**Kick-off: wooden table speaker**

We need a mains-powered stereo speaker in a wooden cabinet. It is for people who want one good piece of furniture in the living room, and no hi-fi stack or loose phone chargers. We plan 2,000 a year.

**Place and handling**
- Closed, it fits 460 wide x 285 deep x 265 mm high, feet and controls included. Mass is 14 kg at most.
- It stands on a shelf, often with another shelf close above. The sockets are reached there from the front, without tools or moving the speaker, with at least 60 mm clear in front of them.
- In daily use the sockets are out of sight, with leads still plugged in.
- Anything that opens does so with 30 N or less, wherever it is gripped. It stays shut when the speaker is carried by its outside at a tilt of 25 degrees. If it does run open, it survives hitting its stop.

**Functions**
- Inputs: a phono pair, a 3.5 mm jack, optical and Bluetooth. Show which of five sources is chosen; one is reserved for later.
- Two USB-A sockets and one USB-C, each giving 5 V at 1.5 A.
- Volume and source are set by feel with the speaker closed. The control takes a careless push of 100 N.

**Sound and power**
- 80 W continuous with three phones charging, in a room of up to 30 °C.
- Bass down to 35 Hz at 80 dB, 1 m away.
- 100 to 240 V through an IEC 60320 C14 inlet; safety to IEC 62368-1.

**Making**
We are a small cabinet maker. The project can have one new moulding tool at most, and final assembly is by hand at a bench.

# The design

**1. What the brief really asks**

Three demands pull against each other: deep bass from a shelf-sized box, sockets that are hidden yet reached from the front, and an opening part that is light to pull but safe to carry. I expect about 12 kg in all.

**2. Reaching the sockets: the wooden shell slides forward**

- Sockets on the back would mean turning 12 kg round on a shelf.
- A lid about 190 mm deep would need some 190 mm of air above it, and the next shelf may be close above a 265 mm cabinet.

So the cabinet is in two parts. A black housing, 61 mm deep, stays still at the rear with the electronics. A walnut sleeve, 190 mm deep, slides 70 mm forward off an inner acoustic box. The connector plate faces forward above that box, and the open sleeve leaves 72 mm clear in front of it. Closed, there is a space 31 mm high and 184 mm long for plugs and leads. A 55 x 25 mm duct takes the leads out at the back.

**3. Bass: two woofers on one axis**

One 5 inch woofer would want about 12 litres for the bass that a coupled pair gets from 6. With the same spaces round it, a box at the brief's full size holds 382 x 170 x 175 mm = 11.4 litres, before driver and vent are taken off. So two woofers close the ends of a sealed chamber and move together.

- The box is 332 x 142 x 151 mm inside, 7.1 litres, or about 6 net.
- The vent is 30 mm in bore and 190 long. With 0.2 m effective length it tunes to (343/2π) x √(0.000707/(0.006 x 0.2)) = 42 Hz. Its flared mouths slow the air where it leaves.
- The front magnet ends 12 mm ahead of the inner woofer's rim, which leaves room for the cone's 5 mm stroke.
- The chamber takes the one moulding tool: ABS, 3 mm wall, 1 degree of draft. A stack of glued MDF rings wide enough for the woofers' screws would take about 0.3 litre more of the box.
- Foam gaskets 1.5 mm thick are squeezed to 1 mm by moulded pads, so the fitter's torque doesn't set the seal.

**4. Guiding the sleeve**

Plain wooden runners would jam. Open, sleeve and box overlap by 100 mm. At a friction of 0.3, a push more than 100/(2 x 0.3) = 167 mm off centre locks them, and a hand at the corner is about 190 mm off. Two 150 mm ball slides run with about 3 N. They are rated at 15 kg a pair, and the cabinet that hangs on them when the sleeve is lifted weighs 9 to 10 kg.

The box stands on its own feet, so the sleeve carries no weight on the shelf. The two front feet pass through slots in the sleeve's bottom and are its stops at 70 mm. Two glides run 1 mm above the shelf and catch the open sleeve if someone leans on it. On a shelf that ends less than 43 mm ahead of the closed cabinet they hang in the air, and it can tip. So a nylon strap is screwed through the back panel into a beech cleat, 208 mm above the shelf. A lean of 200 N on the open sleeve's front edge, 108 mm ahead of the front feet, pulls it with at most 200 x 108/208 = 104 N. That is about 1 MPa in the beech round the screw's 8 mm of full thread, which takes several times as much. The buyer screws the other end to the wall or shelf, no higher than the cleat and not off to one side, where the pull would be far greater, and draws the strap tight; a screw and a plug for it come in the box. The strap holds only if that is done. The slides then bear the lean alone, and 200 N is more than the 15 x 9.81 = 147 N they are rated for, so stronger ones have to be found and tested.

**5. Holding it shut**

At 25 degrees a 10 kg cabinet pulls 10 x 9.81 x sin 25° = 41 N. Two 23 N magnets give 46 N. A 27 N catch would meet the opening force but let the cabinet run out near 16 degrees. I put safe carrying first, but the harder start misses the brief, and 5 N in hand is little against the jolts of carrying. A latch that locks the sleeve shut, without rattle, until a finger frees it must replace the magnets, leaving the slides' 3 N to pull. Its strength, and a release that is reached from the front but that carrying hands don't press, have to be worked out. The feet grip with about 118 N x 0.7 = 82 N, so the cabinet stays put when the sleeve is pulled at mid-height. A pull at the top edge may tip it forward, and is to be tested. The strap, once fixed, takes at most 49 x 229/208 = 54 N then.

**6. The sleeve's wood**

A solid walnut board 190 mm wide can move about 2 mm with the seasons, which would show in the 5 mm gap to the housing. Veneered 12 mm plywood stays put. Its outer 6 mm is mitred, which gives a thin rim at the front. A 6 mm MDF front plate, glued in a rebate, locks the four corners. Walnut lippings 2 mm thick cover the plywood's edges.

**7. One control for volume and source**

A knob on the front plate would travel with the sleeve and need a flexing lead. A roller in the housing's top left corner stays with the electronics and is reached from above or from the side. It is 44 mm across and 45 long, and has at least 0.8 mm clear all round. It turns a 24-step encoder without end, and a 0.5 mm press on its end changes the source. Five light guides in the housing's top edge show the choice.

A 100 N push goes from the roller to a brass bush, a 2.5 mm steel mount and a plywood wall.
- Mount, across the wall's 14 mm opening and through its own holes: 100 x 14/4 / (8.7 x 2.5²/6) = 39 MPa, against 235 at yield.
- The wall's edge glue: 100 N / 880 mm² = 0.1 MPa.

**8. Power and heat**

At 80 W of sound the load is 80/0.9 + 22.5/0.9 + 2 = 116 W, so a 150 W, 24 V supply serves. The charging sockets have their own board and 24 V lead, which keeps their current out of the amplifier's supply leads. The amplifier chips give off about 9 W. Their heat goes through the board into a finned heat sink that stands in a window of the back panel, its fins upright.

**9. Making**

- **Sleeve:** veneered plywood, routed and lacquered. Joints that meet an unmachined sheet face have 0.6 mm of play.
- **Box, housing and front plate:** MDF, routed. Visible faces are painted, glue faces stay bare, and inside corners suit a stock cutter.
- **Roller, knob, button and bush:** turned from bar.
- **Connector plate and encoder mount:** laser cut.
- **Heat sink, duct, trims, cleats and light guides:** sawn from stock sections.
- **Circuit boards:** FR4, etched, with the parts placed and soldered.
- **Gaskets, wadding and cloth:** die cut.
- **Bought:** woofers, tweeters with grilles, vent, slides, magnets, encoder, supply, inlet, feet, strap and screws.

**10. Assembly**

1. Glue the box to the bulkhead, with its wadding and T-nuts, and close it with the baffle.
2. Add the housing walls, roller pocket and cleats; cover the box with cloth.
3. Fit the slides' inner members, magnets, vent and duct. The vent's inner flare goes in through the woofer opening.
4. Fit the tweeters, then the woofer module, which is built on the bench.
5. Fit the encoder on its mount, then push on the roller.
6. Fit the connector plate with its two boards, the light guides and the trims.
7. Fit the supply, the amplifier with its heat sink, the wiring, the back and the strap.
8. Run the glued-up sleeve on, with the cloth already behind its slots. Then screw in the front feet, which lock it on, and stick on the rear feet and the glides.

**11. Check against the brief**

| Target | Verdict |
|---|---|
| Closed size | Met: 410.5 x 261 x 237 mm, with the strap's screw, within 460 x 285 x 265 mm |
| Mass | Met: about 12 kg, against 14 kg |
| 60 mm in front of the sockets, shelf above | Space met: 72 mm, or 65 mm at the phono barrels. Reach from the front isn't shown: under a low shelf the hand has to go in from the cabinet's ends, so the air it needs above has to be worked out and tried |
| Sockets out of sight, leads plugged in | Met: leads stay in. The three 11 mm front slots would show the connector plate, so opaque black cloth glued behind them hides it |
| Opens with 30 N | Missed: 46 N of magnet and 3 N of slide at the start, then about 3 N once the magnets are well clear |
| Shut at 25 degrees | Missed: 46 N against 41 holds only at rest, with too little in hand for carrying. Jolts while carrying to be tested with the latch |
| Survives hitting its stop | Not shown: the front feet would have to give at least 9.9 mm each, so the stop has to be reworked, then drop tested |
| Inputs, charging sockets, five source lights | Sockets and light guides are in place. The boards are bare: the circuits for the inputs, Bluetooth, signal processor, amplifier, charging and lamps are still to be designed and tested |
| Control by feel, 100 N push | Feel met: 24 detents for volume, a press for the source. Push met along the roller's axis, by the sums above. A push from above or at the rim is to be tested |
| 80 W with three phones | Supply met: 116 W of its 150 W. From 24 V the two 8 ohm woofers can draw at most 2 x 24²/(2 x 8) = 72 W, so the tweeters' share has to be worked out. Heat to be tested |
| 35 Hz at 80 dB | To be tested |
| 100 to 240 V, C14 inlet | Met: the supply is rated for 100 to 240 V, and the inlet is a C14 |
| IEC 62368-1 | To be tested |
| 2,000 a year, one moulding tool | Tool met: the chamber is the only new moulding. Output not shown: 2,000 a year is 40 a week for 50 weeks, and the hours for routing and assembly have to be worked out |

Weak spots I know of:
- **The stop.** A cabinet that drops out of the sleeve brings 10 x 9.81 x 0.07 = 6.9 J to two rubber feet. Rubber pushes back harder the more it gives, so to stay under 700 N each must give at least 6.9/700 = 9.9 mm, half its width. A stop with more give has to be designed. The T-nuts and the chamber's flange are the doubtful places, so this needs a drop test.
- **Bass.** 35 Hz lies below the vent's tuning and relies on lift from the signal processor. Set its limiter on a first sample, and listen for port noise.
- **Heat.** The front woofer's magnet sits in a sealed plastic chamber, where it cools slowly. Measure its coil at full power in a 30 °C room.

The model that follows doesn't have the latch yet, and it can't be released without it.

design.py (build123d, millimetres) builds the pieces and their assembly, and ends with product, the parts list, where each made piece names the folder of its shop programs. Its other words: bodies: what moves as one, the first standing still; joins: how the copies of a body hold; joints: a tree, each at 0 in the pose drawn; holds_by: the pair that keeps a setting, or hand, or load; stops: copies that meet at the end of a range; cables: drawn only; order: each copy with the way it comes from, and how far; show: about six seconds of the product at work; in_place: wound, tied or threaded where it sits; yearly: how many are made in a year; spec: the ratings, loads, sizes and flows of such a product. Part 1 of 2:

FILE: design.py
"""Table speaker: a walnut sleeve that slides on an acoustic box, in front of a black housing."""
from math import cos, radians, sin, tan

from build123d import *


# Cabinet. The front edge is at y = 0; heights (_Z) are above the table.
WIDTH, DEPTH, HEIGHT, FOOT_H = 410, 256, 224, 5
TOP_Z, MID_Z = FOOT_H + HEIGHT, FOOT_H + HEIGHT / 2
RIM = 6  # the mitred outer half of a wall
WALL, THICK, THIN = 12, 18, 6  # sheet thicknesses
FIT = 0.2  # play of a panel in its rebate
PLATE_W, PLATE_H = WIDTH - 2 * RIM - FIT, HEIGHT - 2 * RIM - FIT
SLEEVE_D, SHADOW_GAP = 190, 5
LIP_T, LIP_EASE = 2, 1  # solid walnut on the plywood's edges
STOCK_PLAY = 0.6  # where a joint meets a sheet's unmachined face
HOUSING_Y = SLEEVE_D + SHADOW_GAP
HOUSING_D = DEPTH - HOUSING_Y
BAY_Y, BACK_Y = HOUSING_Y + WALL, DEPTH - THIN  # the electronics bay
FOOT_D, FOOT_X, FOOT_Y, GLIDE_Y, GLIDE_H = 20, 178, 215, 27, 4

# Front plate
INSET, EDGE_R, OPENING_R = 1, 1.5, 3
DRIVER_Z, TWEETER_X, WOOFER_OPENING, TWEETER_OPENING = 102, 135, 130, 60
SLOT_L, SLOT_W, SLOT_PITCH, SLOT_Z = 115, 11, 125, 196
SLOT_CLOTH = (2 * SLOT_PITCH + SLOT_L + 16, SLOT_W + 16)  # laps the slots by 8 all round
TWEETERS = [(side * TWEETER_X, DRIVER_Z) for side in (-1, 1)]

# Screws: pilot and clearance holes for the 3 mm and the 4.2 mm sizes
PILOT_3, CLEAR_3, SINK_3, SINK_M3, PILOT_4, CLEAR_4 = 2, 3.4, 6.4, 7, 3, 4.5
SUNK_3, SUNK_M3 = 0.2, 0.15  # heads lie this far under the face

# Slide. The box stands on its own feet, and the sleeve hangs on it by two ball slides.
TRAVEL = 70
SLIDE_L, SLIDE_H, SLIDE_T, SLIDE_WEB, RUNNER_H = 150, 27, 10, 1.5, 16  # 27 mm drawer slide and its inner member
SLIDE_PITCH, SLIDE_SEAT, SLIDE_PILOT_L, SLIDE_SPARE = 55, 1, 8, 3  # shut, the slide is short of its own end
BALL_D, BALL_ROWS, BALL_PLAY = 5, 19.4, 0.1
STOP_D, STOP_L, STOP_STUD, STOP_X, STOP_Y, STOP_PLAY = 20, 20, 18, 150, 48, 1  # the front feet are also the sleeve's stops
TEE_NUT_D = 7.5  # barrel of an M6 T-nut
MAGNET_D, MAGNET_T, STRIKER_D, STRIKER_T = 18, 6, 20, 2
CATCHES = [(side * 150, 150) for side in (-1, 1)]

# Acoustic box
BOX_H, BAFFLE_Y, BOX_REBATE = 166, 20, 9
BOX_W = WIDTH - 2 * (WALL - SLIDE_SEAT + SLIDE_T)
BOX_Y, BOX_Z = BAFFLE_Y + WALL, DRIVER_Z - BOX_H / 2
BOX_D, BOX_MID_Y = HOUSING_Y - BOX_Y, (HOUSING_Y + BOX_Y) / 2
LID_W = BOX_W - 2 * (THICK - BOX_REBATE)
PLUG_W, PLUG_H = BOX_W - 2 * THICK - STOCK_PLAY, BOX_H - 2 * WALL - STOCK_PLAY
CLOTH_T, CLOTH_WRAP, CLOTH_D = 1, 20, HOUSING_Y - BAFFLE_Y
WADDING = (220, 130, 10)
VENT_BORE, VENT_D, VENT_L, VENT_AT = 30, 34, 190, (139, 62)  # tunes 6 litres to about 42 Hz
FLARE_R, FLARE_D, FLARE_L, FLARE_LAP, MOUTH_PLAY = 10, 52, 12, 8, 2  # the mouth stands free in the back panel
WIRE_HOLE, WIRE_AT, WIRE_R, CORE_D = 10, (140, 140), 3.2, 1.6  # the eight speaker cores
WIRES = [(WIRE_R * cos(radians(45 * i)), WIRE_R * sin(radians(45 * i))) for i in range(8)]

# Woofers and their pressure chamber
ROLL_R, ROLL_W, CAP_R, CONE_DEPTH = 54, 11, 22.5, 17
FRAME_D, FRAME_FLATS, FRAME_T, FRAME_PCD, EXCURSION = 158, 132, 2, 146, 5
FLANGE_D, FLANGE_FLATS, FLANGE_T, FLANGE_PCD = 198, 156, 4, 186
CHAMBER_L, CHAMBER_BORE, CHAMBER_WALL, DRAFT = 70, 121, 3, 1
BOSS_D, BOSS_PILOT, BOSS_RIB = 8.4, 3.6, 2
LEAD_D, LEAD_ANGLE, LEAD_DEPTH, LEAD_PITCH = 5, 25, 40, 2.2  # the front woofer's wire hole
GASKET_T, GASKET_GAP = 1.5, 1  # free, and squeezed down to the screw pads
MODULE_HOLE = (FRAME_D + 2, FRAME_FLATS + 2)
WOOFER_GASKET, FLANGE_GASKET = (FRAME_PCD - BOSS_D - 1, FRAME_FLATS), (FLANGE_PCD - BOSS_D - 1, FLANGE_FLATS)  # inside the pads
CHAMBER_Y = BAFFLE_Y - GASKET_GAP - FLANGE_T
WOOFER_Y = (CHAMBER_Y - GASKET_GAP, CHAMBER_Y + CHAMBER_L + GASKET_GAP + FRAME_T)
FRAME_ANGLES, FLANGE_ANGLES = (0, 50, 130, 180, 230, 310), (0, 45, 135, 180, 225, 315)
FRAME_HOLES = [(FRAME_PCD / 2 * cos(radians(a)), FRAME_PCD / 2 * sin(radians(a))) for a in FRAME_ANGLES]
FLANGE_HOLES = [(FLANGE_PCD / 2 * cos(radians(a)), FLANGE_PCD / 2 * sin(radians(a))) for a in FLANGE_ANGLES]
WOOFER_TAG = (50, 4, -24)  # tips of the two solder tags

# Tweeters
GRILLE_D, GRILLE_T, GRILLE_Y, MESH_D, MESH_PITCH = 54, 0.8, 6, 1.5, 2  # half open
CUP_D, CUP_L, TWEETER_TAG = 48, 22, (4, -26)
MESH = [(x, y) for row in range(-15, 16) for col in range(-13, 14)
        if (x := (col + row % 2 / 2) * MESH_PITCH) ** 2 + (y := row * MESH_PITCH * sin(radians(60))) ** 2 < (GRILLE_D / 2 - MESH_PITCH) ** 2]

# Volume roller
ROLLER_D, ROLLER_L, ROLLER_Z, ROLLER_CHAMFER, POCKET_R = 44, 45, 215, 0.5, 23
PRESS = 0.5  # stroke of the source switch; the roller stands this far proud
ROLLER_X, ROLLER_Y = -WIDTH / 2 - PRESS, HOUSING_Y + HOUSING_D / 2
NOTCH_L, NOTCH_W = 46, 36.5
NOTCH_LEAN, NOTCH_R, NOTCH_RELIEF = 30, 0.5, 16  # the notch widens downward round the roller
SHAFT_D, SHAFT_BORE, SHAFT_FLAT = 6, 6.1, 1.5  # 6 mm flatted shaft
SEAT_D, SEAT_L, INSERT_D, INSERT_L, INSERT_GRIP = 18, 12, 9, 16, 0.1
BLOCK_Z, BLOCK_STEP_Z, BLOCK_BACK_Z = 160, 190, 203
MOUNT_X = -WIDTH / 2 + WALL + 2 * THICK  # the pocket's end wall
MOUNT_T, MOUNT_RISE, MOUNT_HOLE, PEG_D, PEG_AT = 2.5, 9, 7.1, 2.2, 6.5
MOUNT_SCREWS = [(-13, -5), (13, -5), (0, -17)]  # from the roller's axis
BUSH_FLATS, BUSH_BORE, BUSH_THREAD_L = 14, 6.2, 6
BUSH_L = MOUNT_X - MOUNT_T - (ROLLER_X + ROLLER_L - SEAT_L + PRESS)
ENCODER_WAY, ENCODER_ROOM = (14, 18), (36, 14, 7)  # through the end wall, and under the housing's top
CORNER_R = 3  # inside corners left by the router

# Source marks and the controls behind the sleeve
MARK_D, MARK_PITCH, MARK_Y = 4, 28, 2.5
MARK_X = [-132 + i * MARK_PITCH for i in range(5)]
LED_Z, SOCKET_Z, STRIP_T, STRIP_Z, TRIM_W = 212, 201, 3, 187, 6
STRIP_H, STRIP_Y = TOP_Z - RIM - STRIP_Z, HOUSING_Y - STRIP_T
TRIM_L = STRIP_Z - FOOT_H - RIM
KNOB_X, BUTTON_X, OPTICAL_X, _, JACK_X = MARK_X
PHONO_X, USB_A_X, USB_C_X = (MARK_X[3] - 7, MARK_X[3] + 7), (34, 60), 86
STRIP_SCREW_X, STANDOFF_X, STANDOFF_D = (-150, 3, 110, 187), (-118, -66, -30, 21, 73), 4.2
DUCT_X, DUCT_W, DUCT_H, DUCT_WALL, DUCT_R = 148, 55, 25, 2, 5
WINDOW = (DUCT_W - 2 * DUCT_WALL, DUCT_H - 2 * DUCT_WALL, DUCT_R - DUCT_WALL)
KNOB_D, KNOB_L, KNOB_BORE_L, KNOB_SET_AT, KNOB_SET_L, KNOB_SWING = 14, 15, 10, 5, 5, 150
BUTTON_D, BUTTON_L, BUTTON_BORE, BUTTON_BORE_L, BUTTON_STROKE = 8, 9, 3.6, 3, 0.3
PLUNGER_D, PLUNGER_H = 3.5, 11  # 6 mm tact switch
JACK_D, OPTICAL, USB_A, USB_C = 6, (9.8, 9.8), (13.1, 5.7), (8.9, 3.2)  # 3.5 mm jack, JIS F05, USB-A and USB-C sockets
SOCKET_PLAY = 1  # of what stands on the board, in the connector plate

# Electronics
BOARD_T, BOARD_R, BOARD_HOLE = 1.6, 2, 3.2
SOCKET_BOARD, SOCKET_BOARD_AT, CHARGE_BOARD, CHARGE_BOARD_AT = (132, 29), (-75, 201.5), (82, 29), (57, 201.5)
BOARD_PLAY = (2.5, 1)  # they pass through notches in the bulkhead
AMP_BOARD, AMP_AT, AMP_PITCH, SPACER_L = (120, 110), (52, 104), (110, 100), 25  # its parts face the bulkhead
AMP_Y = BAY_Y + SPACER_L + BOARD_T
AMP_HOLES = [(i * AMP_PITCH[0] / 2, j * AMP_PITCH[1] / 2) for i in (-1, 1) for j in (-1, 1)]
SPEAKER_PLUGS, PLUG_PITCH = [(x, 48) for x in (-39, -15, 15, 39)], 3.96  # on the amplifier board
AMP_CHIPS = [(side * 27, 14) for side in (-1, 1)]
FINS, FIN_PITCH, FIN_T, FIN_H, COOLER_BASE, COOLER_L, COOLER_SHIFT, PAD_T = 12, 8.5, 1.5, 21, 5, 75, 6.5, 0.5  # heat sink
COOLER_W, COOLER_PLAY = (FINS - 1) * FIN_PITCH + FIN_T, 2  # its fins stand in a window of the back panel
COOLER_HOLES = [(-5 * FIN_PITCH, 8), (5 * FIN_PITCH, 8), (0, 19), (0, -6)]  # round the two chips
POWER_PLUG, ENCODER_PLUG, RIBBON_PLUG, RIBBON_AT, CHARGE_PLUG_AT = (53, 5), (53, -28), (-53, -22), (-94, 192.5), (47, 211)
SUPPLY, SUPPLY_AT, SUPPLY_EAR = (159, 97, 30), (-93, 107), 1.5
SUPPLY_HOLES = [(side * 152.5 / 2, -side * 85.5 / 2) for side in (-1, 1)]  # at two corners of its chassis
TERMINALS = [(6 - SUPPLY[0] / 2, -8 + 9.5 * i) for i in range(-3, 4)]  # live, neutral, earth, two minus, two plus
INLET, INLET_AT, INLET_PITCH, INLET_FLANGE, INLET_L = (47, 27, 3), (-122, 42), 67, 3, 20
TAB, TAB_PITCH, FLAG = (4.8, 0.8, 6), 8, (16, 4, 10)  # the inlet's tabs and their insulated flag receptacles
MAINS_CORE_D = 2.4  # 0.75 mm2
CLIP_AT, CLIP_BORE, CLIP_REACH, CLIP_T = (-169, 51), 5.2, 9, 1  # holds the three mains cores beside their terminals

# Back panel
BACK_REBATE, TAPE_W = THIN + GASKET_GAP, 5  # the cleats set the squeeze of the foam tape
CLEAT_L, CLEAT_PITCH, CLEAT_IN = 130, 90, WALL + THICK / 2
CLEATS = [(CLEAT_IN - WIDTH / 2, 93, 90), (WIDTH / 2 - CLEAT_IN, 93, 90), (0, FOOT_H + CLEAT_IN, 0),
          (-77, TOP_Z - CLEAT_IN, 0), (54, TOP_Z - CLEAT_IN, 0)]  # x, z and turn
BACK_SCREWS = [(x + end * cos(radians(turn)), z + end * sin(radians(turn))) for x, z, turn in CLEATS for end in (-CLEAT_PITCH / 2, CLEAT_PITCH / 2)]
STRAP_L, STRAP_W, STRAP_T, STRAP_HEAD, STRAP_AT = 220, 20, 1.5, 3.5, CLEATS[-1][:2]  # screwed to the middle of a top cleat
LOUVRE_W, LOUVRE_L, LOUVRES = 4, 26, [(90 - 12 * i, z) for z, count in ((50, 14), (175, 19)) for i in range(count)]

UP = (Align.CENTER, Align.CENTER, Align.MIN)
DOWN = (Align.CENTER, Align.CENTER, Align.MAX)
CUT = Mode.SUBTRACT


def flatted(diameter, flats):
    """A circle with a flat at top and bottom."""
    with BuildSketch(mode=Mode.PRIVATE) as outline:
        Circle(diameter / 2)
        Rectangle(diameter + 1, flats, mode=Mode.INTERSECT)
    return outline.sketch


def turned(*profile):
    """A body of revolution about z, from (radius, z) corners."""
    with BuildPart(mode=Mode.PRIVATE) as body:
        with BuildSketch(Plane.XZ):
            Polygon(*profile, align=None)
        revolve(axis=Axis.Z)
    return body.part


def mitred_wall(length, depth, shoulder, front, back):
    """A wall lying on its outer face: the outer half is mitred, the inner half is rebated all round."""
    with BuildPart(mode=Mode.PRIVATE) as wall:
        with BuildSketch(Plane.XZ):
            Trapezoid(length, RIM, 45, align=(Align.CENTER, Align.MIN))
        extrude(amount=-depth)
        with Locations((0, front, RIM)):
            Box(length - 2 * shoulder, depth - front - back, WALL - RIM, align=(Align.CENTER, Align.MIN, Align.MIN))
    return wall.part


# length, depth, shoulder at the ends, front rebate, back rebate
SLEEVE_LONG = (WIDTH, SLEEVE_D - 2 * LIP_T, RIM, INSET + THIN - LIP_T, 0)
SLEEVE_SHORT = (HEIGHT, SLEEVE_D - 2 * LIP_T, WALL + STOCK_PLAY, INSET + THIN - LIP_T, 0)
HOUSING_LONG = (WIDTH, HOUSING_D, RIM, WALL, BACK_REBATE)
HOUSING_SHORT = (HEIGHT, HOUSING_D, WALL, WALL, BACK_REBATE)
SLIDE_PILOTS = [(0, BOX_MID_Y - SLIDE_SPARE - LIP_T + i * SLIDE_PITCH) for i in (-1, 0, 1)]


def make_sleeve_top():
    return mitred_wall(*SLEEVE_LONG)


def make_sleeve_bottom():
    with BuildPart() as wall:
        add(mitred_wall(*SLEEVE_LONG))
        with BuildSketch():  # the front feet pass through these slots, whose ends stop the sleeve
            with Locations(*[(side * STOP_X, STOP_Y - LIP_T + (TRAVEL - STOP_PLAY) / 2) for side in (-1, 1)]):
                SlotOverall(TRAVEL + STOP_D + STOP_PLAY, STOP_D + 2 * STOP_PLAY, rotation=90)
        extrude(amount=WALL, mode=CUT)
    return wall.part


def make_sleeve_side():
    with BuildPart() as wall:
        add(mitred_wall(*SLEEVE_SHORT))
        with Locations((0, SLEEVE_D / 2, WALL)):  # the slide's seat is sized from the outer face, whatever the sheet's thickness
            Box(SLIDE_H + STOCK_PLAY, SLEEVE_D, SLIDE_SEAT, align=DOWN, mode=CUT)
        with Locations(*[(x, y, WALL - SLIDE_SEAT) for x, y in SLIDE_PILOTS]):
            Hole(PILOT_3 / 2, SLIDE_PILOT_L)
    return wall.part


def lipping_section(width):
    return [(LIP_EASE, 0), (LIP_T, 0), (LIP_T, width), (0, width), (0, LIP_EASE)]


def make_lipping(length, width):
    """A mitred strip with its outer edge eased; it lies like its wall."""
    with BuildPart() as strip:
        with BuildSketch(Plane.YZ):
            Polygon(*lipping_section(width), align=None)
        extrude(amount=length / 2, both=True)
        with BuildSketch(Plane.XZ):
            Trapezoid(length, width, 45, align=(Align.CENTER, Align.MIN))
        extrude(amount=-LIP_T, mode=Mode.INTERSECT)
    return strip.part


def make_front_plate():
    with BuildPart() as plate:
        with BuildSketch():
            with Locations((0, MID_Z)):
                Rectangle(PLATE_W, PLATE_H)
            with Locations((0, DRIVER_Z)):
                Circle(WOOFER_OPENING / 2, mode=CUT)
            with Locations(*TWEETERS):
                Circle(TWEETER_OPENING / 2, mode=CUT)
            with Locations((0, SLOT_Z)), GridLocations(SLOT_PITCH, 0, 3, 1):
                SlotOverall(SLOT_L, SLOT_W, mode=CUT)
        extrude(amount=THIN)
        rims = plate.faces().sort_by(Axis.Z)[-1].inner_wires().sort_by(Axis.Y)
        fillet(rims[:3].edges(), OPENING_R)
        fillet(rims[3:].edges(), EDGE_R)
    return plate.part


def make_housing_top():
    """It lies on its outer face, so the roller's end is at +x."""
    spread = WALL * tan(radians(NOTCH_LEAN))
    with BuildPart() as wall:
        add(mitred_wall(*HOUSING_LONG))
        for z, more in ((0, 0), (WALL, spread)):
            with BuildSketch(Plane.XY.offset(z)):
                with Locations((WIDTH / 2, HOUSING_D / 2)):
                    RectangleRounded(2 * (NOTCH_L + more), NOTCH_W + 2 * more, NOTCH_R + more)
        loft(mode=CUT)
        with BuildSketch(Plane.XY.offset(RIM)):  # the back rebate runs into the notch
            with Locations((WIDTH / 2, HOUSING_D - THIN)):
                SlotCenterToCenter(2 * NOTCH_L, NOTCH_RELIEF)
        extrude(amount=WALL, mode=CUT)
        with BuildSketch(Plane.XY.offset(WALL)):
            with Locations((-MOUNT_X, HOUSING_D / 2)):
                RectangleRounded(*ENCODER_ROOM[:2], CORNER_R)
        extrude(amount=-ENCODER_ROOM[2], mode=CUT)
        with BuildSketch():
            with Locations(*[(-x, 0) for x in MARK_X]):
                SlotCenterToCenter(2 * MARK_Y, MARK_D + FIT / 2, rotation=90)
        extrude(amount=WALL, mode=CUT)
    return wall.part


def make_housing_bottom():
    return mitred_wall(*HOUSING_LONG)


def make_housing_left():
    with BuildPart() as wall:
        add(mitred_wall(*HOUSING_SHORT))
        with Locations((MID_Z - ROLLER_Z, HOUSING_D / 2)):
            Cylinder(POCKET_R, WALL, align=UP, mode=CUT)
        with BuildSketch(Plane.XY.offset(RIM)):  # the back rebate runs into the pocket
            with Locations((-HEIGHT / 2, HOUSING_D - THIN)):
                SlotOverall(2 * (TOP_Z - BLOCK_BACK_Z), NOTCH_RELIEF)
        extrude(amount=WALL, mode=CUT)
    return wall.part


def make_housing_right():
    return mitred_wall(*HOUSING_SHORT)


def make_roller_block():
    """Two of these line the roller's pocket, which drains at its open end; the origin is on the roller's axis."""
    front, step, back = HOUSING_Y - ROLLER_Y, BAY_Y - ROLLER_Y, DEPTH - BACK_REBATE - ROLLER_Y
    top, ledge, shelf, foot = (z - ROLLER_Z for z in (TOP_Z - RIM, BLOCK_STEP_Z, BLOCK_BACK_Z, BLOCK_Z))
    with BuildPart() as block:
        with BuildSketch() as outline:
            Polygon((front, top), (front, ledge), (step, ledge), (step, foot), (back, foot), (back, shelf), (0, shelf), (0, top), align=None)
            fillet(outline.vertices().sort_by_distance((step, ledge))[0], CORNER_R)
            Circle(POCKET_R, mode=CUT)
        extrude(amount=THICK)
    return block.part


def make_roller_wall():
    """It closes the pocket's inner end and takes the push on the roller; the origin is on the roller's axis."""
    with BuildPart() as wall:
        with BuildSketch():
            with Locations((BAY_Y - ROLLER_Y, BLOCK_Z - ROLLER_Z)):
                Rectangle(DEPTH - BACK_REBATE - BAY_Y, TOP_Z - WALL - BLOCK_Z, align=Align.MIN)
            RectangleRounded(*ENCODER_WAY, CORNER_R, mode=CUT)
            with Locations(*MOUNT_SCREWS):
                Circle(PILOT_3 / 2, mode=CUT)
        extrude(amount=WALL)
    return wall.part


def make_box_top():
    with BuildPart() as lid:
        Box(LID_W, BOX_D, WALL, align=UP)
    return lid.part


def make_box_bottom():
    """Its outer face is up."""
    with BuildPart() as lid:
        Box(LID_W, BOX_D, WALL, align=UP)
        with Locations(*[(side * STOP_X, STOP_Y - BOX_MID_Y, WALL) for side in (-1, 1)]):
            CounterBoreHole(TEE_NUT_D / 2, (STOP_D + STOP_PLAY) / 2, STOP_L - BOX_Z)
    return lid.part


def make_box_side():
    with BuildPart() as side:
        Box(BOX_D, BOX_H, THICK - BOX_REBATE, align=UP)
        Box(BOX_D, BOX_H - 2 * WALL, THICK, align=UP)
        with Locations((0, MID_Z - DRIVER_Z)), GridLocations(SLIDE_PITCH, 0, 3, 1):
            Hole(PILOT_3 / 2)
    return side.part


def make_baffle():
    with BuildPart() as baffle:
        Box(BOX_W, BOX_H, WALL, align=UP)
        Box(PLUG_W, PLUG_H, THICK, align=UP)
        with BuildSketch() as opening:
            add(flatted(*MODULE_HOLE))
            fillet(opening.vertices(), 2 * CORNER_R)
        extrude(amount=THICK, mode=CUT)
        with GridLocations(2 * TWEETER_X, 0, 2, 1):
            Hole((CUP_D + FIT) / 2)
        with Locations(*FLANGE_HOLES):
            Hole(PILOT_4 / 2)
        with Locations(*[(x, z - DRIVER_Z) for x, z in CATCHES]):
            Hole(PILOT_3 / 2)
    return baffle.part

def make_bulkhead():
    notches = [(-WIDTH, STRIP_Z, WIDTH + MOUNT_X + FIT)]
    notches += [(x - w / 2 - BOARD_PLAY[0], z - h / 2 - BOARD_PLAY[1], w + 2 * BOARD_PLAY[0])
                for (w, h), (x, z) in ((SOCKET_BOARD, SOCKET_BOARD_AT), (CHARGE_BOARD, CHARGE_BOARD_AT))]
    with BuildPart() as bulkhead:
        with BuildSketch():
            with Locations((0, MID_Z)):
                Rectangle(PLATE_W, PLATE_H)
            for left, floor, width in notches:
                with Locations((left, floor)):
                    RectangleRounded(width, HEIGHT, CORNER_R + 1, align=Align.MIN, mode=CUT)
            with Locations((DUCT_X, SOCKET_Z)):
                RectangleRounded(DUCT_W + FIT, DUCT_H + FIT, DUCT_R + FIT / 2, mode=CUT)
        extrude(amount=WALL)
        with Locations((0, DRIVER_Z)):
            Box(PLUG_W, PLUG_H, THICK, align=UP)
        with Locations(VENT_AT):
            Hole((VENT_D + FIT) / 2)
        with Locations(WIRE_AT):
            Hole(WIRE_HOLE / 2)
        with Locations(CLIP_AT, *[(x, SOCKET_Z) for x in STRIP_SCREW_X]):
            Hole(PILOT_3 / 2)
        for centre, holes in ((AMP_AT, AMP_HOLES), (SUPPLY_AT, SUPPLY_HOLES)):
            with Locations(centre), Locations(*holes):
                Hole(PILOT_3 / 2)
    return bulkhead.part


def make_back_panel():
    """Its outer face is up, so x runs the other way."""
    with BuildPart() as panel:
        with BuildSketch():
            with Locations((0, MID_Z)):
                RectangleRounded(PLATE_W - FIT, PLATE_H - FIT, CORNER_R)
            with Locations((-DUCT_X, SOCKET_Z)):
                RectangleRounded(*WINDOW, mode=CUT)
            with Locations((-INLET_AT[0], INLET_AT[1])):  # IEC 60320 C14 inlet
                RectangleRounded(INLET[0] + 0.5, INLET[1] + 0.5, INLET[2], mode=CUT)
            with Locations((-AMP_AT[0], AMP_AT[1] + COOLER_SHIFT)):
                RectangleRounded(COOLER_W + 2 * COOLER_PLAY, COOLER_L + 2 * COOLER_PLAY, CORNER_R, mode=CUT)
            with Locations((-VENT_AT[0], VENT_AT[1])):
                Circle((FLARE_D + MOUTH_PLAY) / 2, mode=CUT)
            with Locations(*[(-x, z) for x, z in LOUVRES]):
                SlotOverall(LOUVRE_L, LOUVRE_W, rotation=90, mode=CUT)
        extrude(amount=THIN)
        with Locations((-STRAP_AT[0], STRAP_AT[1])):
            Hole(CLEAR_4 / 2)
        with Locations(*[(-x, z, THIN) for x, z in BACK_SCREWS]):
            CounterSinkHole(CLEAR_3 / 2, SINK_3 / 2, counter_sink_angle=90)
        with Locations((-INLET_AT[0], INLET_AT[1], THIN)), GridLocations(INLET_PITCH, 0, 2, 1):
            CounterSinkHole(CLEAR_3 / 2, SINK_M3 / 2, counter_sink_angle=90)
    return panel.part


def make_cleat():
    with BuildPart() as cleat:
        Box(CLEAT_L, THICK, THICK, align=DOWN)
        Hole(PILOT_4 / 2)  # for the strap's screw, in one of the five
        with GridLocations(CLEAT_PITCH, 0, 2, 1):
            Hole(PILOT_3 / 2)
    return cleat.part


def make_cloth():
    """It covers the box's top and sides and wraps under its bottom."""
    with BuildPart() as cloth:
        with BuildSketch(Plane.XZ):
            RectangleRounded(BOX_W + 2 * CLOTH_T, BOX_H + 2 * CLOTH_T, 2 * CLOTH_T)
            RectangleRounded(BOX_W, BOX_H, CLOTH_T, mode=CUT)
            with Locations((0, -BOX_H / 2)):
                Rectangle(BOX_W - 2 * CLOTH_WRAP, BOX_H, mode=CUT)
        extrude(amount=-CLOTH_D)
        with BuildSketch(Plane.YZ):
            with Locations((BOX_MID_Y - BAFFLE_Y, MID_Z - DRIVER_Z)):
                RectangleRounded(SLIDE_L + 1, RUNNER_H + 1, 1)
        extrude(amount=BOX_W, both=True, mode=CUT)
    return cloth.part


def make_slot_cloth():
    """It hides the connector plate behind the front plate's slots."""
    with BuildPart() as cloth:
        Box(*SLOT_CLOTH, CLOTH_T, align=UP)
    return cloth.part


def make_wadding():
    with BuildPart() as pad:
        with BuildSketch():
            RectangleRounded(*WADDING[:2], WADDING[2])
        extrude(amount=WADDING[2])
    return pad.part


def make_duct():
    """It ends just short of the back panel."""
    with BuildPart() as duct:
        with BuildSketch():
            RectangleRounded(DUCT_W, DUCT_H, DUCT_R)
            RectangleRounded(*WINDOW, mode=CUT)
        extrude(amount=HOUSING_D - BACK_REBATE)
    return duct.part


def boss_pilot():
    """A boss is cored from both ends, down to a web in its middle."""
    depth = (CHAMBER_L - CHAMBER_WALL) / 2
    return turned((0, GASKET_GAP), (BOSS_PILOT / 2, GASKET_GAP), (BOSS_PILOT / 2 - depth * tan(radians(DRAFT / 2)), -depth), (0, -depth))


def make_chamber(drilled=True):
    """The flange's front face is at z = 0; the tube narrows toward the inner woofer."""
    bore, lean = CHAMBER_BORE / 2, CHAMBER_L * tan(radians(DRAFT))
    with BuildPart() as chamber:
        with BuildSketch():
            add(flatted(FLANGE_D, FLANGE_FLATS))
        extrude(amount=-FLANGE_T, taper=DRAFT)
        Cone(bore + CHAMBER_WALL, bore + CHAMBER_WALL + lean, CHAMBER_L, align=DOWN)
        for angle in FRAME_ANGLES:  # a lengthwise boss, tied to the tube by a rib
            with BuildSketch(Plane.XY.offset(-CHAMBER_L).rotated((0, 0, angle))):
                with Locations((FRAME_PCD / 2, 0)):
                    Circle(BOSS_D / 2)
                    Rectangle(FRAME_PCD / 2 - bore - 1, BOSS_RIB, align=(Align.MAX, Align.CENTER))
            extrude(amount=CHAMBER_L - 1, taper=-DRAFT / 2)
        flange_back = chamber.faces().filter_by(Plane.XY).sort_by(Axis.Z)[-2]
        fillet(flange_back.inner_wires().edges(), CHAMBER_WALL / 4)
        Cone(bore, bore + lean, CHAMBER_L, align=DOWN, mode=CUT)
        with Locations(*[Pos(x, y, z) * Rot(turn, 0, 0) for z, turn in ((0, 0), (-CHAMBER_L, 180)) for x, y in FRAME_HOLES]):
            Cylinder(BOSS_D / 2, GASKET_GAP, align=UP)  # the screws clamp on these pads, which set the gaskets' squeeze
            add(boss_pilot(), mode=CUT)
        with Locations(*[(x, y, -FLANGE_T) for x, y in FLANGE_HOLES]):
            Cylinder(BOSS_D / 2, GASKET_GAP, align=DOWN)
        with Locations(*FLANGE_HOLES):
            Hole(CLEAR_4 / 2)
        if drilled:
            with Locations(Pos(0, 0, -LEAD_DEPTH) * Rot(0, 0, LEAD_ANGLE) * Rot(0, 90, 0)):
                Cylinder(LEAD_D / 2, FRAME_D / 2, align=UP, mode=CUT)
    return chamber.part


def make_woofer_gasket():
    with BuildPart() as gasket:
        with BuildSketch():
            add(flatted(*WOOFER_GASKET))
            Circle(CHAMBER_BORE / 2, mode=CUT)
        extrude(amount=GASKET_T / 2, both=True)
    return gasket.part


def make_flange_gasket():
    with BuildPart() as gasket:
        with BuildSketch():
            add(flatted(*FLANGE_GASKET))
            add(flatted(*MODULE_HOLE), mode=CUT)
        extrude(amount=GASKET_T / 2, both=True)
    return gasket.part


def make_roller():
    """The bored end is at z = 0. Pushed on until it meets the bush, it springs back by just the switch's stroke."""
    with BuildPart() as roller:
        Cylinder(ROLLER_D / 2, ROLLER_L, align=DOWN)
        chamfer(roller.edges().filter_by(GeomType.CIRCLE), ROLLER_CHAMFER)
        CounterBoreHole(INSERT_D / 2, SEAT_D / 2, SEAT_L, SEAT_L + INSERT_L)
    return roller.part


def make_bush():
    """A long nut: it clamps the encoder on its mount, backs up the shaft, and is the roller's stop. The threaded end is at z = 0."""
    with BuildPart() as bush:
        with BuildSketch():
            RegularPolygon(BUSH_FLATS / 2, 6, major_radius=False)
        extrude(amount=-BUSH_L)
        CounterBoreHole(BUSH_BORE / 2, 7 / 2, BUSH_THREAD_L)  # M7 x 0.75
    return bush.part


def make_mount():
    """It goes in through the pocket, and a push on the roller presses it on the end wall."""
    with BuildPart() as mount:
        with BuildSketch() as outline:
            Circle(ROLLER_D / 2)
            with Locations((0, MOUNT_RISE)):
                Rectangle(ROLLER_D, ROLLER_D, align=(Align.CENTER, Align.MIN), mode=CUT)
            fillet(outline.vertices().group_by(Axis.Y)[-1], CORNER_R)
            Circle(MOUNT_HOLE / 2, mode=CUT)  # M7 bush of an 11 mm encoder
            with Locations((0, -PEG_AT)):
                Circle(PEG_D / 2, mode=CUT)
        extrude(amount=MOUNT_T)
        with Locations(*[(x, y, MOUNT_T) for x, y in MOUNT_SCREWS]):
            CounterSinkHole(CLEAR_3 / 2, SINK_3 / 2, counter_sink_angle=90)
    return mount.part


def make_light_guide():
    """The mitred lower end turns the lamp's light upward."""
    with BuildPart() as rod:
        Cylinder(MARK_D / 2, TOP_Z - LED_Z + MARK_D, align=DOWN)
        split(bisect_by=Plane((0, 0, LED_Z - TOP_Z), z_dir=(0, 1, 1)))
    return rod.part


def make_connector_plate():
    round_holes = [(x, d + SOCKET_PLAY) for x, d in ((KNOB_X, SHAFT_D), (BUTTON_X, BUTTON_D), (JACK_X, JACK_D))]
    round_holes += [(x, STANDOFF_D) for x in STANDOFF_X] + [(x, 11) for x in PHONO_X]  # clinch standoffs; phono plugs
    shells = [(OPTICAL_X, OPTICAL, 0.5), *[(x, USB_A, 0.5) for x in USB_A_X], (USB_C_X, USB_C, 1.8)]
    windows = [(DUCT_X, WINDOW), *[(x, (w + SOCKET_PLAY, h + SOCKET_PLAY, r)) for x, (w, h), r in shells]]
    with BuildPart() as plate:
        with BuildSketch():
            with Locations((0, STRIP_Z - SOCKET_Z + STRIP_H / 2)):
                RectangleRounded(WIDTH - 2 * RIM, STRIP_H, 1)
            for x, diameter in round_holes:
                with Locations((x, 0)):
                    Circle(diameter / 2, mode=CUT)
            for x, size in windows:
                with Locations((x, 0)):
                    RectangleRounded(*size, mode=CUT)
        extrude(amount=STRIP_T)
        with Locations(*[(x, 0, STRIP_T) for x in STRIP_SCREW_X]):
            CounterSinkHole(CLEAR_3 / 2, SINK_3 / 2, counter_sink_angle=90)
    return plate.part


def make_trim():
    with BuildPart() as trim:
        Box(TRIM_W, TRIM_L, STRIP_T, align=UP)
    return trim.part


def make_knob():
    with BuildPart() as knob:
        Cylinder(KNOB_D / 2, KNOB_L, align=DOWN)
        chamfer(knob.edges().filter_by(GeomType.CIRCLE), ROLLER_CHAMFER)
        Hole(SHAFT_BORE / 2, KNOB_BORE_L)
        with Locations(Pos(0, KNOB_D / 2, -KNOB_SET_AT) * Rot(-90, 0, 0)):  # M3 set screw
            Hole(3 / 2, KNOB_D / 2)
    return knob.part


def make_button():
    """A cap on the switch's plunger; the bored end is at z = 0."""
    with BuildPart() as button:
        Cylinder(BUTTON_D / 2, BUTTON_L, align=DOWN)
        chamfer(button.edges().filter_by(GeomType.CIRCLE), ROLLER_CHAMFER)
        Hole(BUTTON_BORE / 2, BUTTON_BORE_L)
    return button.part


def bare_board(size, holes, lugs=()):
    with BuildPart() as board:
        with BuildSketch():
            RectangleRounded(*size, BOARD_R)
            with Locations(*holes):
                Circle(BOARD_HOLE / 2, mode=CUT)
            for at, turn in lugs:
                with Locations(at):
                    SlotOverall(2.3, 1.5, rotation=turn, mode=CUT)
        extrude(amount=BOARD_T)
    return board.part


def on_socket_board(x, z=SOCKET_Z):
    return x - SOCKET_BOARD_AT[0], z - SOCKET_BOARD_AT[1]


def on_charging_board(x, z=SOCKET_Z):
    return x - CHARGE_BOARD_AT[0], z - CHARGE_BOARD_AT[1]


SOCKET_HOLES, CHARGE_HOLES = [on_socket_board(x) for x in STANDOFF_X[:3]], [on_charging_board(x) for x in STANDOFF_X[3:]]


def make_socket_board():
    lugs = [(on_socket_board(KNOB_X + side * 4.4, SOCKET_Z - 0.5), 90) for side in (-1, 1)]  # of the potentiometer
    return bare_board(SOCKET_BOARD, SOCKET_HOLES, lugs)


def make_charging_board():
    shell = ((-6.6, -1.3, 90), (0, 2.9, 0), (6.6, -1.3, 90))  # lugs of a USB-A socket
    return bare_board(CHARGE_BOARD, CHARGE_HOLES, [(on_charging_board(x + u, SOCKET_Z + v), turn) for x in USB_A_X for u, v, turn in shell])


def make_amplifier_board():
    return bare_board(AMP_BOARD, AMP_HOLES + COOLER_HOLES)


def make_heat_sink():
    """A length of finned profile; the flat face is at z = 0, and the origin is the amplifier board's."""
    with BuildPart() as sink:
        with Locations((0, COOLER_SHIFT)):
            Box(COOLER_W, COOLER_L, COOLER_BASE, align=DOWN)
            with GridLocations(FIN_PITCH, 0, FINS, 1):
                Box(FIN_T, COOLER_L, FIN_H, align=DOWN)
        with Locations(*COOLER_HOLES):  # M3
            Hole(3 / 2)
    return sink.part


# Bought units

def make_woofer():
    """Basket, magnet and surround; the rim's back is at z = 0."""
    land = FRAME_T + 1
    with BuildPart() as woofer:
        add(turned((57, 0), (55.5, 0), (35, -32), (13, -32), (13, -38), (15, -38), (15, -52), (0, -52), (0, -60),
                   (42, -60), (42, -55), (45, -55), (45, -39), (42, -39), (42, -34), (36, -34)))
        with Locations((0, 0, -16)), PolarLocations(48, 6, 30):
            Box(30, 28, 16, mode=CUT)
        with BuildSketch():
            add(flatted(FRAME_D, FRAME_FLATS))
            Circle(55.5, mode=CUT)
            with Locations(*FRAME_HOLES):
                Circle(CLEAR_4 / 2, mode=CUT)
        extrude(amount=FRAME_T)
        with BuildSketch(Plane.XZ):
            with Locations((ROLL_R, land)):
                Circle(ROLL_W / 2)
                Rectangle(ROLL_W, land, align=(Align.CENTER, Align.MAX))
                Circle(ROLL_W / 2 - 1, mode=CUT)
                Rectangle(ROLL_W - 2, land, align=(Align.CENTER, Align.MAX), mode=CUT)
            split(bisect_by=Plane.XZ, keep=Keep.BOTTOM)
        revolve(axis=Axis.Z)
        with Locations(*[(WOOFER_TAG[0], side * WOOFER_TAG[1], WOOFER_TAG[2]) for side in (-1, 1)]):
            Box(9, 3, 0.8, align=(Align.MAX, Align.CENTER, Align.CENTER))
    return woofer.part


def make_cone():
    """Cone, dust cap and voice coil of the woofer."""
    edge, top = ROLL_R - ROLL_W / 2 - 0.1, FRAME_T + 1
    floor, coil = top - CONE_DEPTH, (-38 - EXCURSION, -52 + EXCURSION)
    with BuildPart() as cone:
        with BuildSketch(Plane.XZ):
            with BuildLine():
                Polyline((CAP_R, floor), (edge, top), (edge, top - 1), (12.9, -22), (12.9, coil[0]), (14.8, coil[0]),
                         (14.8, coil[1]), (0, coil[1]), (0, floor + 1.5))
                TangentArc((0, floor + 1.5), (CAP_R, floor), tangent=(1, 0))
            make_face()
        revolve(axis=Axis.Z)
    return cone.part


def make_tweeter():
    """The flange's back is at z = 0; the grille lies in the nose."""
    nose, seat = BAFFLE_Y - GRILLE_Y, GRILLE_D / 2 + FIT / 2
    with BuildPart() as tweeter:
        add(turned((0, -CUP_L), (CUP_D / 2, -CUP_L), (CUP_D / 2, 0), (33, 0), (33, 3), (seat + 1, 3), (seat + 1, nose), (seat, nose),
                   (seat, nose - GRILLE_T), (seat - 1.5, nose - GRILLE_T), (14, 5), (0, 5)))
        with Locations((0, 0, -4)):  # silk dome
            Sphere(15.5)
        with Locations(*[(side * TWEETER_TAG[0], 0, TWEETER_TAG[1]) for side in (-1, 1)]):
            Box(3, 0.8, 5, align=UP)
    return tweeter.part


def make_grille():
    with BuildPart() as grille:
        with BuildSketch():
            add(Face(Wire.make_circle(GRILLE_D / 2), [Pos(x, y) * Wire.make_circle(MESH_D / 2) for x, y in MESH]))
        extrude(amount=GRILLE_T)
    return grille.part


def flared(*profile):
    """A part of the bass vent, with its mouth at z = 0."""
    with BuildPart() as tube:
        add(turned((VENT_BORE / 2, 0), (FLARE_D / 2, 0), *profile))
        fillet(tube.edges().group_by(Axis.Z)[0].sort_by(SortBy.RADIUS)[0], FLARE_R)
    return tube.part


def make_vent():
    """Its shoulder bears on the bulkhead."""
    outside, shoulder, end = VENT_D / 2, DEPTH - BAY_Y, VENT_L - FLARE_L
    return flared((FLARE_D / 2, THIN), (outside + 1.5, FLARE_L), (outside + 1.5, shoulder), (outside, shoulder), (outside, end), (VENT_BORE / 2, end))


def make_vent_flare():
    return flared((FLARE_D / 2, FLARE_L + FLARE_LAP), (VENT_D / 2, FLARE_L + FLARE_LAP), (VENT_D / 2, FLARE_L), (VENT_BORE / 2, FLARE_L))


def slide_member(height, rows, mode):
    """One channel of a ball slide, with its back at z = 0."""
    with BuildPart() as member:
        Box(SLIDE_L, height, SLIDE_T - 2, align=UP)
        with Locations((0, 0, SLIDE_WEB)):
            Box(SLIDE_L, height - 2 * SLIDE_WEB, SLIDE_T, align=UP, mode=CUT)
        with Locations((0, 0, SLIDE_T / 2)), GridLocations(0, BALL_ROWS, 1, 2):
            Cylinder(rows / 2, SLIDE_L, rotation=(0, 90, 0), mode=mode)
        with GridLocations(SLIDE_PITCH, 0, 3, 1):
            Hole(CLEAR_3 / 2)
    return member.part


def make_magnet():
    with BuildPart() as magnet:
        Cylinder(MAGNET_D / 2, MAGNET_T, align=DOWN)
        CounterSinkHole(CLEAR_3 / 2, SINK_M3 / 2, counter_sink_angle=90)
    return magnet.part


def make_insert():
    """It grips the flat of a 6 mm shaft, and slips along it at about 30 N."""
    with BuildPart() as insert:
        add(ring(INSERT_D + INSERT_GRIP, SHAFT_D, INSERT_L))
        with Locations((0, -SHAFT_FLAT, INSERT_L)):
            Box(SHAFT_D, SHAFT_FLAT, INSERT_L - 4, align=(Align.CENTER, Align.MAX, Align.MAX))
    return insert.part


def flatted_shaft(length, flat_l):
    """A 6 mm shaft with its flat toward -y and a collar inside the unit's body."""
    with BuildPart(mode=Mode.PRIVATE) as shaft:
        Cylinder(SHAFT_D / 2, length, align=UP)
        Cylinder(4.5, 2, align=DOWN)
        with Locations((0, -SHAFT_FLAT, length)):
            Box(SHAFT_D, SHAFT_D, flat_l, align=(Align.CENTER, Align.MAX, Align.MAX), mode=CUT)
    return shaft.part

def make_encoder():
    """The face that bears on the mount is at z = 0."""
    with BuildPart() as encoder:
        Box(12, 15, 6.5, align=DOWN)
        Cylinder(7 / 2, 7, align=UP)
        with Locations((0, -PEG_AT)):
            Cylinder(PEG_D / 2 - 0.1, 1.2, align=UP)
        add(turned((0, 7), (3.03, 7), (3.03, 0), (0, 0)), mode=CUT)
        Cylinder(4.6, 2 + PRESS, align=DOWN, mode=CUT)
        with Locations((0, -5, -6.5)), GridLocations(2.5, 0, 5, 1):
            Box(0.8, 0.4, 3.5, align=DOWN)
    return encoder.part


def make_pot():
    """Like the sockets, it stands on the board at z = 0."""
    with BuildPart() as pot:
        Box(9.8, 11, 7, align=UP)
        add(turned((0, 3), (4.6, 3), (4.6, 5.1), (3.03, 5.1), (3.03, 7), (0, 7)), mode=CUT)
    return pot.part

def make_switch():
    with BuildPart() as switch:
        Box(6, 6, 3.6, align=UP)
        add(turned((0, 2 - BUTTON_STROKE), (2.3, 2 - BUTTON_STROKE), (2.3, 3), (1.8, 3), (1.8, 3.6), (0, 3.6)), mode=CUT)
    return switch.part


def make_plunger():
    return turned((0, 2), (2.2, 2), (2.2, 3), (PLUNGER_D / 2, 3), (PLUNGER_D / 2, PLUNGER_H), (0, PLUNGER_H))


def round_socket(body, barrel, length, bore):
    with BuildPart() as socket:
        Box(*body, align=UP)
        Cylinder(barrel / 2, length, align=UP)
        with Locations((0, 0, length)):
            Hole(bore / 2, length - 1)
    return socket.part


def square_socket(shell, mouth, radius, tongue=None):
    """Its mouth stands flush with the connector plate."""
    with BuildPart() as socket:
        with BuildSketch():
            RectangleRounded(*shell, radius)
        extrude(amount=WALL + STRIP_T)
        with BuildSketch(Plane.XY.offset(WALL + STRIP_T)):
            RectangleRounded(*mouth, radius * 0.8)
            if tongue:
                with Locations((0, tongue[2])):
                    Rectangle(*tongue[:2], mode=CUT)
        extrude(amount=-8.5, mode=CUT)
    return socket.part


def make_supply():
    """Its cover is up, so x runs the other way."""
    length, width, height = SUPPLY
    with BuildPart() as supply:
        Box(*SUPPLY, align=UP)
        with Locations((length / 2, 0, SUPPLY_EAR)):
            Box(30, width, height, align=UP, mode=CUT)
        with Locations(*[(-x, y) for x, y in TERMINALS]):
            Box(12, 9.5, height / 2, align=UP)
        with Locations(*[(-x, y, SUPPLY_EAR) for x, y in SUPPLY_HOLES]):
            Box(12, 12, height, align=UP, mode=CUT)
            Hole(3.5 / 2)
    return supply.part


def make_terminal_cover():
    """It roofs the supply's terminals and covers their screws; the leads enter from the side."""
    (x, low), (_, high) = TERMINALS[0], TERMINALS[-1]
    with BuildPart() as cover:
        with Locations((-x, (low + high) / 2, SUPPLY_EAR)):
            Box(14, high - low + 11.5, SUPPLY[2] / 2, align=UP)
            Box(14, high - low + 9.5, SUPPLY[2] / 2 - SUPPLY_EAR, align=UP, mode=CUT)
    return cover.part


def make_clip():
    """A P-clip; the origin is under its screw."""
    with BuildPart() as clip:
        with BuildSketch(Plane.XZ):
            with Locations((CLIP_REACH, CLIP_BORE / 2 + CLIP_T)):
                Circle(CLIP_BORE / 2 + CLIP_T)
            with Locations((-4, 0)):
                Rectangle(CLIP_REACH + 4, 2 * CLIP_T, align=Align.MIN)
            with Locations((CLIP_REACH, CLIP_BORE / 2 + CLIP_T)):
                Circle(CLIP_BORE / 2, mode=CUT)
        extrude(amount=5, both=True)
        Hole(CLEAR_3 / 2)
    return clip.part


def make_flag():
    """The mouth for the tab is at z = 0; the lead leaves sideways."""
    with BuildPart() as flag:
        with Locations((FLAG[0] / 4, 0)):
            Box(*FLAG, align=DOWN)
        Box(TAB[0], TAB[1] - 0.08, TAB[2], align=DOWN, mode=CUT)  # its rolled jaws are sprung on the tab
        with Locations(Pos(0, 0, 1 - TAB[2]) * Rot(0, 90, 0)):
            Cylinder(MAINS_CORE_D / 2, FLAG[0], align=UP, mode=CUT)
    return flag.part


def make_thermal_pad():
    with BuildPart() as pad:
        with Locations((0, COOLER_SHIFT)):
            Box(COOLER_W, COOLER_L, PAD_T, align=DOWN)
        with Locations(*COOLER_HOLES):
            Hole(CLEAR_3 / 2)
    return pad.part


def make_strap():
    """It lies along the back panel until its free end is fixed; its buckle is left out."""
    with BuildPart() as strap:
        with BuildSketch():
            SlotCenterToCenter(STRAP_L, STRAP_W)
            with GridLocations(STRAP_L, 0, 2, 1):
                Circle(CLEAR_4 / 2, mode=CUT)
        extrude(amount=STRAP_T)
    return strap.part


def make_back_tape():
    """It runs along the rebate and round the back of the roller's pocket."""
    x, z, pocket = PLATE_W / 2 - FIT, PLATE_H / 2 - FIT, (MOUNT_X + WALL / 2, BLOCK_BACK_Z - TAPE_W - MID_Z)
    with BuildPart() as tape:
        with BuildSketch():
            outline = Polygon((-x, -z), (x, -z), (x, z), (pocket[0], z), pocket, (-x, pocket[1]), align=None)
            offset(outline, -TAPE_W, kind=Kind.INTERSECTION, mode=CUT)
        extrude(amount=GASKET_T / 2, both=True)
    return tape.part


def make_lead_seal(hole, length, cores):
    """Sealant that fills a wire hole round its cores."""
    with BuildPart() as seal:
        Cylinder(hole / 2, length, align=UP)
        with Locations(*cores):
            Hole(CORE_D / 2)
    return seal.part


def make_inlet():
    """The flange bears on the panel's inside at z = 0."""
    with BuildPart() as inlet:  # its rocker and fuse drawer, beside the socket, are left out
        with BuildSketch(Plane.XY.offset(THIN)):
            RectangleRounded(*INLET)
        extrude(amount=-THIN - INLET_L)
        Box(INLET_PITCH + 10, INLET[1] + 6, INLET_FLANGE, align=DOWN)
        with GridLocations(INLET_PITCH, 0, 2, 1):
            Hole(CLEAR_3 / 2)
        with Locations((-10, 0, THIN)):  # IEC 60320 C14
            Box(16.5, 24.5, 17, align=DOWN, mode=CUT)
            with Locations((-2, -7, -2), (-2, 7, -2), (2, 0, -2)):
                Box(4, 2, 15, align=DOWN)
        with Locations((0, 0, -INLET_L)), GridLocations(0, TAB_PITCH, 1, 3):
            Box(*TAB, align=DOWN)
    return inlet.part


def pan_screw(d, length, head_d, head_h, point):
    return turned((0, -length), (d / 2 - point * 0.45, -length), (d / 2, point - length), (d / 2, 0), (head_d / 2, 0),
                  (head_d / 2, head_h * 0.55), (head_d / 3, head_h), (0, head_h))


def sunk_screw(d, length, head_d, point):
    return turned((0, -length), (d / 2 - point * 0.38, -length), (d / 2, point - length), (d / 2, (d - head_d) / 2), (head_d / 2, 0), (0, 0))


def set_screw(d, length):
    return turned((0, -length), (d * 0.38, -length), (d / 2, d * 0.12 - length), (d / 2, 0), (0, 0))


def ring(outside, bore, length):
    return turned((bore / 2, 0), (outside / 2, 0), (outside / 2, length), (bore / 2, length))


def hex_nut(d, flats, height):
    with BuildPart() as nut:
        with BuildSketch():
            RegularPolygon(flats / 2, 6, major_radius=False)
            Circle(d / 2, mode=CUT)
        extrude(amount=height)
    return nut.part


# Places

def front(x, y, z):
    """A piece's z points to the front, its y up."""
    return Pos(x, y, z) * Rot(90, 0, 0)


def rear(x, y, z):
    return front(x, y, z) * Rot(0, 180, 0)


def sideways(side, x, y, z):
    """A piece's z points to the left (-1) or right (1), its y up."""
    return front(x, y, z) * Rot(0, 90 * side, 0)


def under(x, y, z):
    return Pos(x, y, z) * Rot(180, 0, 0)


def around(y, turn):
    """A mitred wall: 0 is the bottom, 90 the left, 180 the top, 270 the right."""
    return Pos(0, y, MID_Z) * Rot(0, turn, 0) * Pos(0, 0, -(WIDTH if turn % 180 else HEIGHT) / 2)


def on_board(x):
    return front(x, BAY_Y, SOCKET_Z)


if __name__ == "__main__":
    sleeve_side, box_side, block, cleat = make_sleeve_side(), make_box_side(), make_roller_block(), make_cleat()
    woofer, cone, gasket, tweeter, grille = make_woofer(), make_cone(), make_woofer_gasket(), make_tweeter(), make_grille()
    guide, trim, magnet, flag = make_light_guide(), make_trim(), make_magnet(), make_flag()
    runner, channel = slide_member(RUNNER_H, BALL_D + BALL_PLAY, CUT), slide_member(SLIDE_H, BALL_D, Mode.ADD)
    phono = round_socket((10, 10, 10), 8.3, 22, 3.3)  # phono barrel 8.3
    usb_a = square_socket(USB_A, (12.5, 5.1), 0.5, (11.1, 1.8, 1.1))  # USB-A
    big_screw, small_screw = pan_screw(4.2, 19, 8, 3.5, 3.4), pan_screw(2.9, 16, 5.5, 2.4, 2.3)
    short_screw, amplifier_screw = pan_screw(2.9, 9.5, 5.5, 2.4, 2.3), pan_screw(2.9, 38, 5.5, 2.4, 2.3)
    long_wood, short_wood = (sunk_screw(3, length, 6, 3.6) for length in (20, 12))
    board_screw, inlet_screw, nut = pan_screw(3, 8, 5.6, 2.4, 0.4), sunk_screw(3, 16, 6.7, 0.3), hex_nut(3, 5.5, 4)
    standoff, spacer = ring(STANDOFF_D, 3, WALL + STRIP_T), ring(7, BOARD_HOLE, SPACER_L)
    foot, glide = (turned((0, 0), (FOOT_D / 2, 0), (8.4, -height), (0, -height)) for height in (FOOT_H, GLIDE_H))
    stop = turned((0, 0), (STOP_D / 2, 0), (STOP_D / 2, STOP_L), (3, STOP_L), (3, STOP_L + STOP_STUD), (0, STOP_L + STOP_STUD))
    tee_nut = turned((3, -9), (TEE_NUT_D / 2, -9), (TEE_NUT_D / 2, 0), (9.5, 0), (9.5, 1.5), (3, 1.5))
    sides, catch_y = (-1, 1), INSET + THIN + STRIKER_T
    runners = [sideways(s, s * BOX_W / 2, BOX_MID_Y, MID_Z) for s in sides]
    channels = [Pos(0, -SLIDE_SPARE) * place * under(0, 0, SLIDE_T) for place in runners]
    pocket_end, encoder = (sideways(side, MOUNT_X, ROLLER_Y, ROLLER_Z) for side in (1, -1))
    roller = sideways(1, ROLLER_X + ROLLER_L, ROLLER_Y, ROLLER_Z)
    chamber = front(0, CHAMBER_Y, DRIVER_Z)
    lead_hole = chamber * Pos(0, 0, -LEAD_DEPTH) * Rot(0, 0, LEAD_ANGLE) * Rot(0, 90, 0) * Pos(0, 0, CHAMBER_BORE / 2)
    knob = rear(KNOB_X, STRIP_Y - 1, SOCKET_Z)
    amplifier, clip = front(AMP_AT[0], AMP_Y, AMP_AT[1]), rear(CLIP_AT[0], BAY_Y, CLIP_AT[1])
    supply, inlet = rear(SUPPLY_AT[0], BAY_Y, SUPPLY_AT[1]), rear(INLET_AT[0], BACK_Y, INLET_AT[1])
    assembly = Compound(children=[
        front(0, BAY_Y, 0) * make_bulkhead(),  # Bulkhead-1
        Pos(0, BOX_MID_Y, BOX_Z + WALL) * Rot(0, 180, 0) * make_box_bottom(),  # Box bottom-1
        *[Pos(s * STOP_X, STOP_Y, BOX_Z + WALL) * tee_nut for s in sides],  # Stop nut
        Pos(0, BOX_MID_Y, BOX_Z + BOX_H - WALL) * make_box_top(),  # Box top-1
        *[sideways(-s, s * BOX_W / 2, BOX_MID_Y, DRIVER_Z) * box_side for s in sides],  # Box side
        rear(0, BAFFLE_Y, DRIVER_Z) * make_baffle(),  # Baffle-1
        Pos(0, BAFFLE_Y, DRIVER_Z) * make_cloth(),  # Box cloth-1
        front(0, BAY_Y - THICK, DRIVER_Z) * make_wadding(),  # Wadding-1
        front(VENT_AT[0], DEPTH, VENT_AT[1]) * make_vent(),  # Bass vent-1
        rear(VENT_AT[0], DEPTH - VENT_L, VENT_AT[1]) * make_vent_flare(),  # Vent flare-1
        *[place * runner for place in runners],  # Runner
        *[place * Pos(i * SLIDE_PITCH, 0, SLIDE_WEB) * small_screw for place in runners for i in (-1, 0, 1)],  # Runner screw
        *[front(x, BAFFLE_Y, z) * ring(12, BOARD_HOLE, BAFFLE_Y - catch_y - MAGNET_T) for x, z in CATCHES],  # Catch spacer
        *[front(x, catch_y, z) * magnet for x, z in CATCHES],  # Catch magnet
        *[front(x, catch_y + (SINK_M3 - 6) / 2, z) * long_wood for x, z in CATCHES],  # Catch screw
        around(HOUSING_Y, 0) * make_housing_bottom(),  # Housing bottom-1
        around(HOUSING_Y, 90) * make_housing_left(),  # Housing left-1
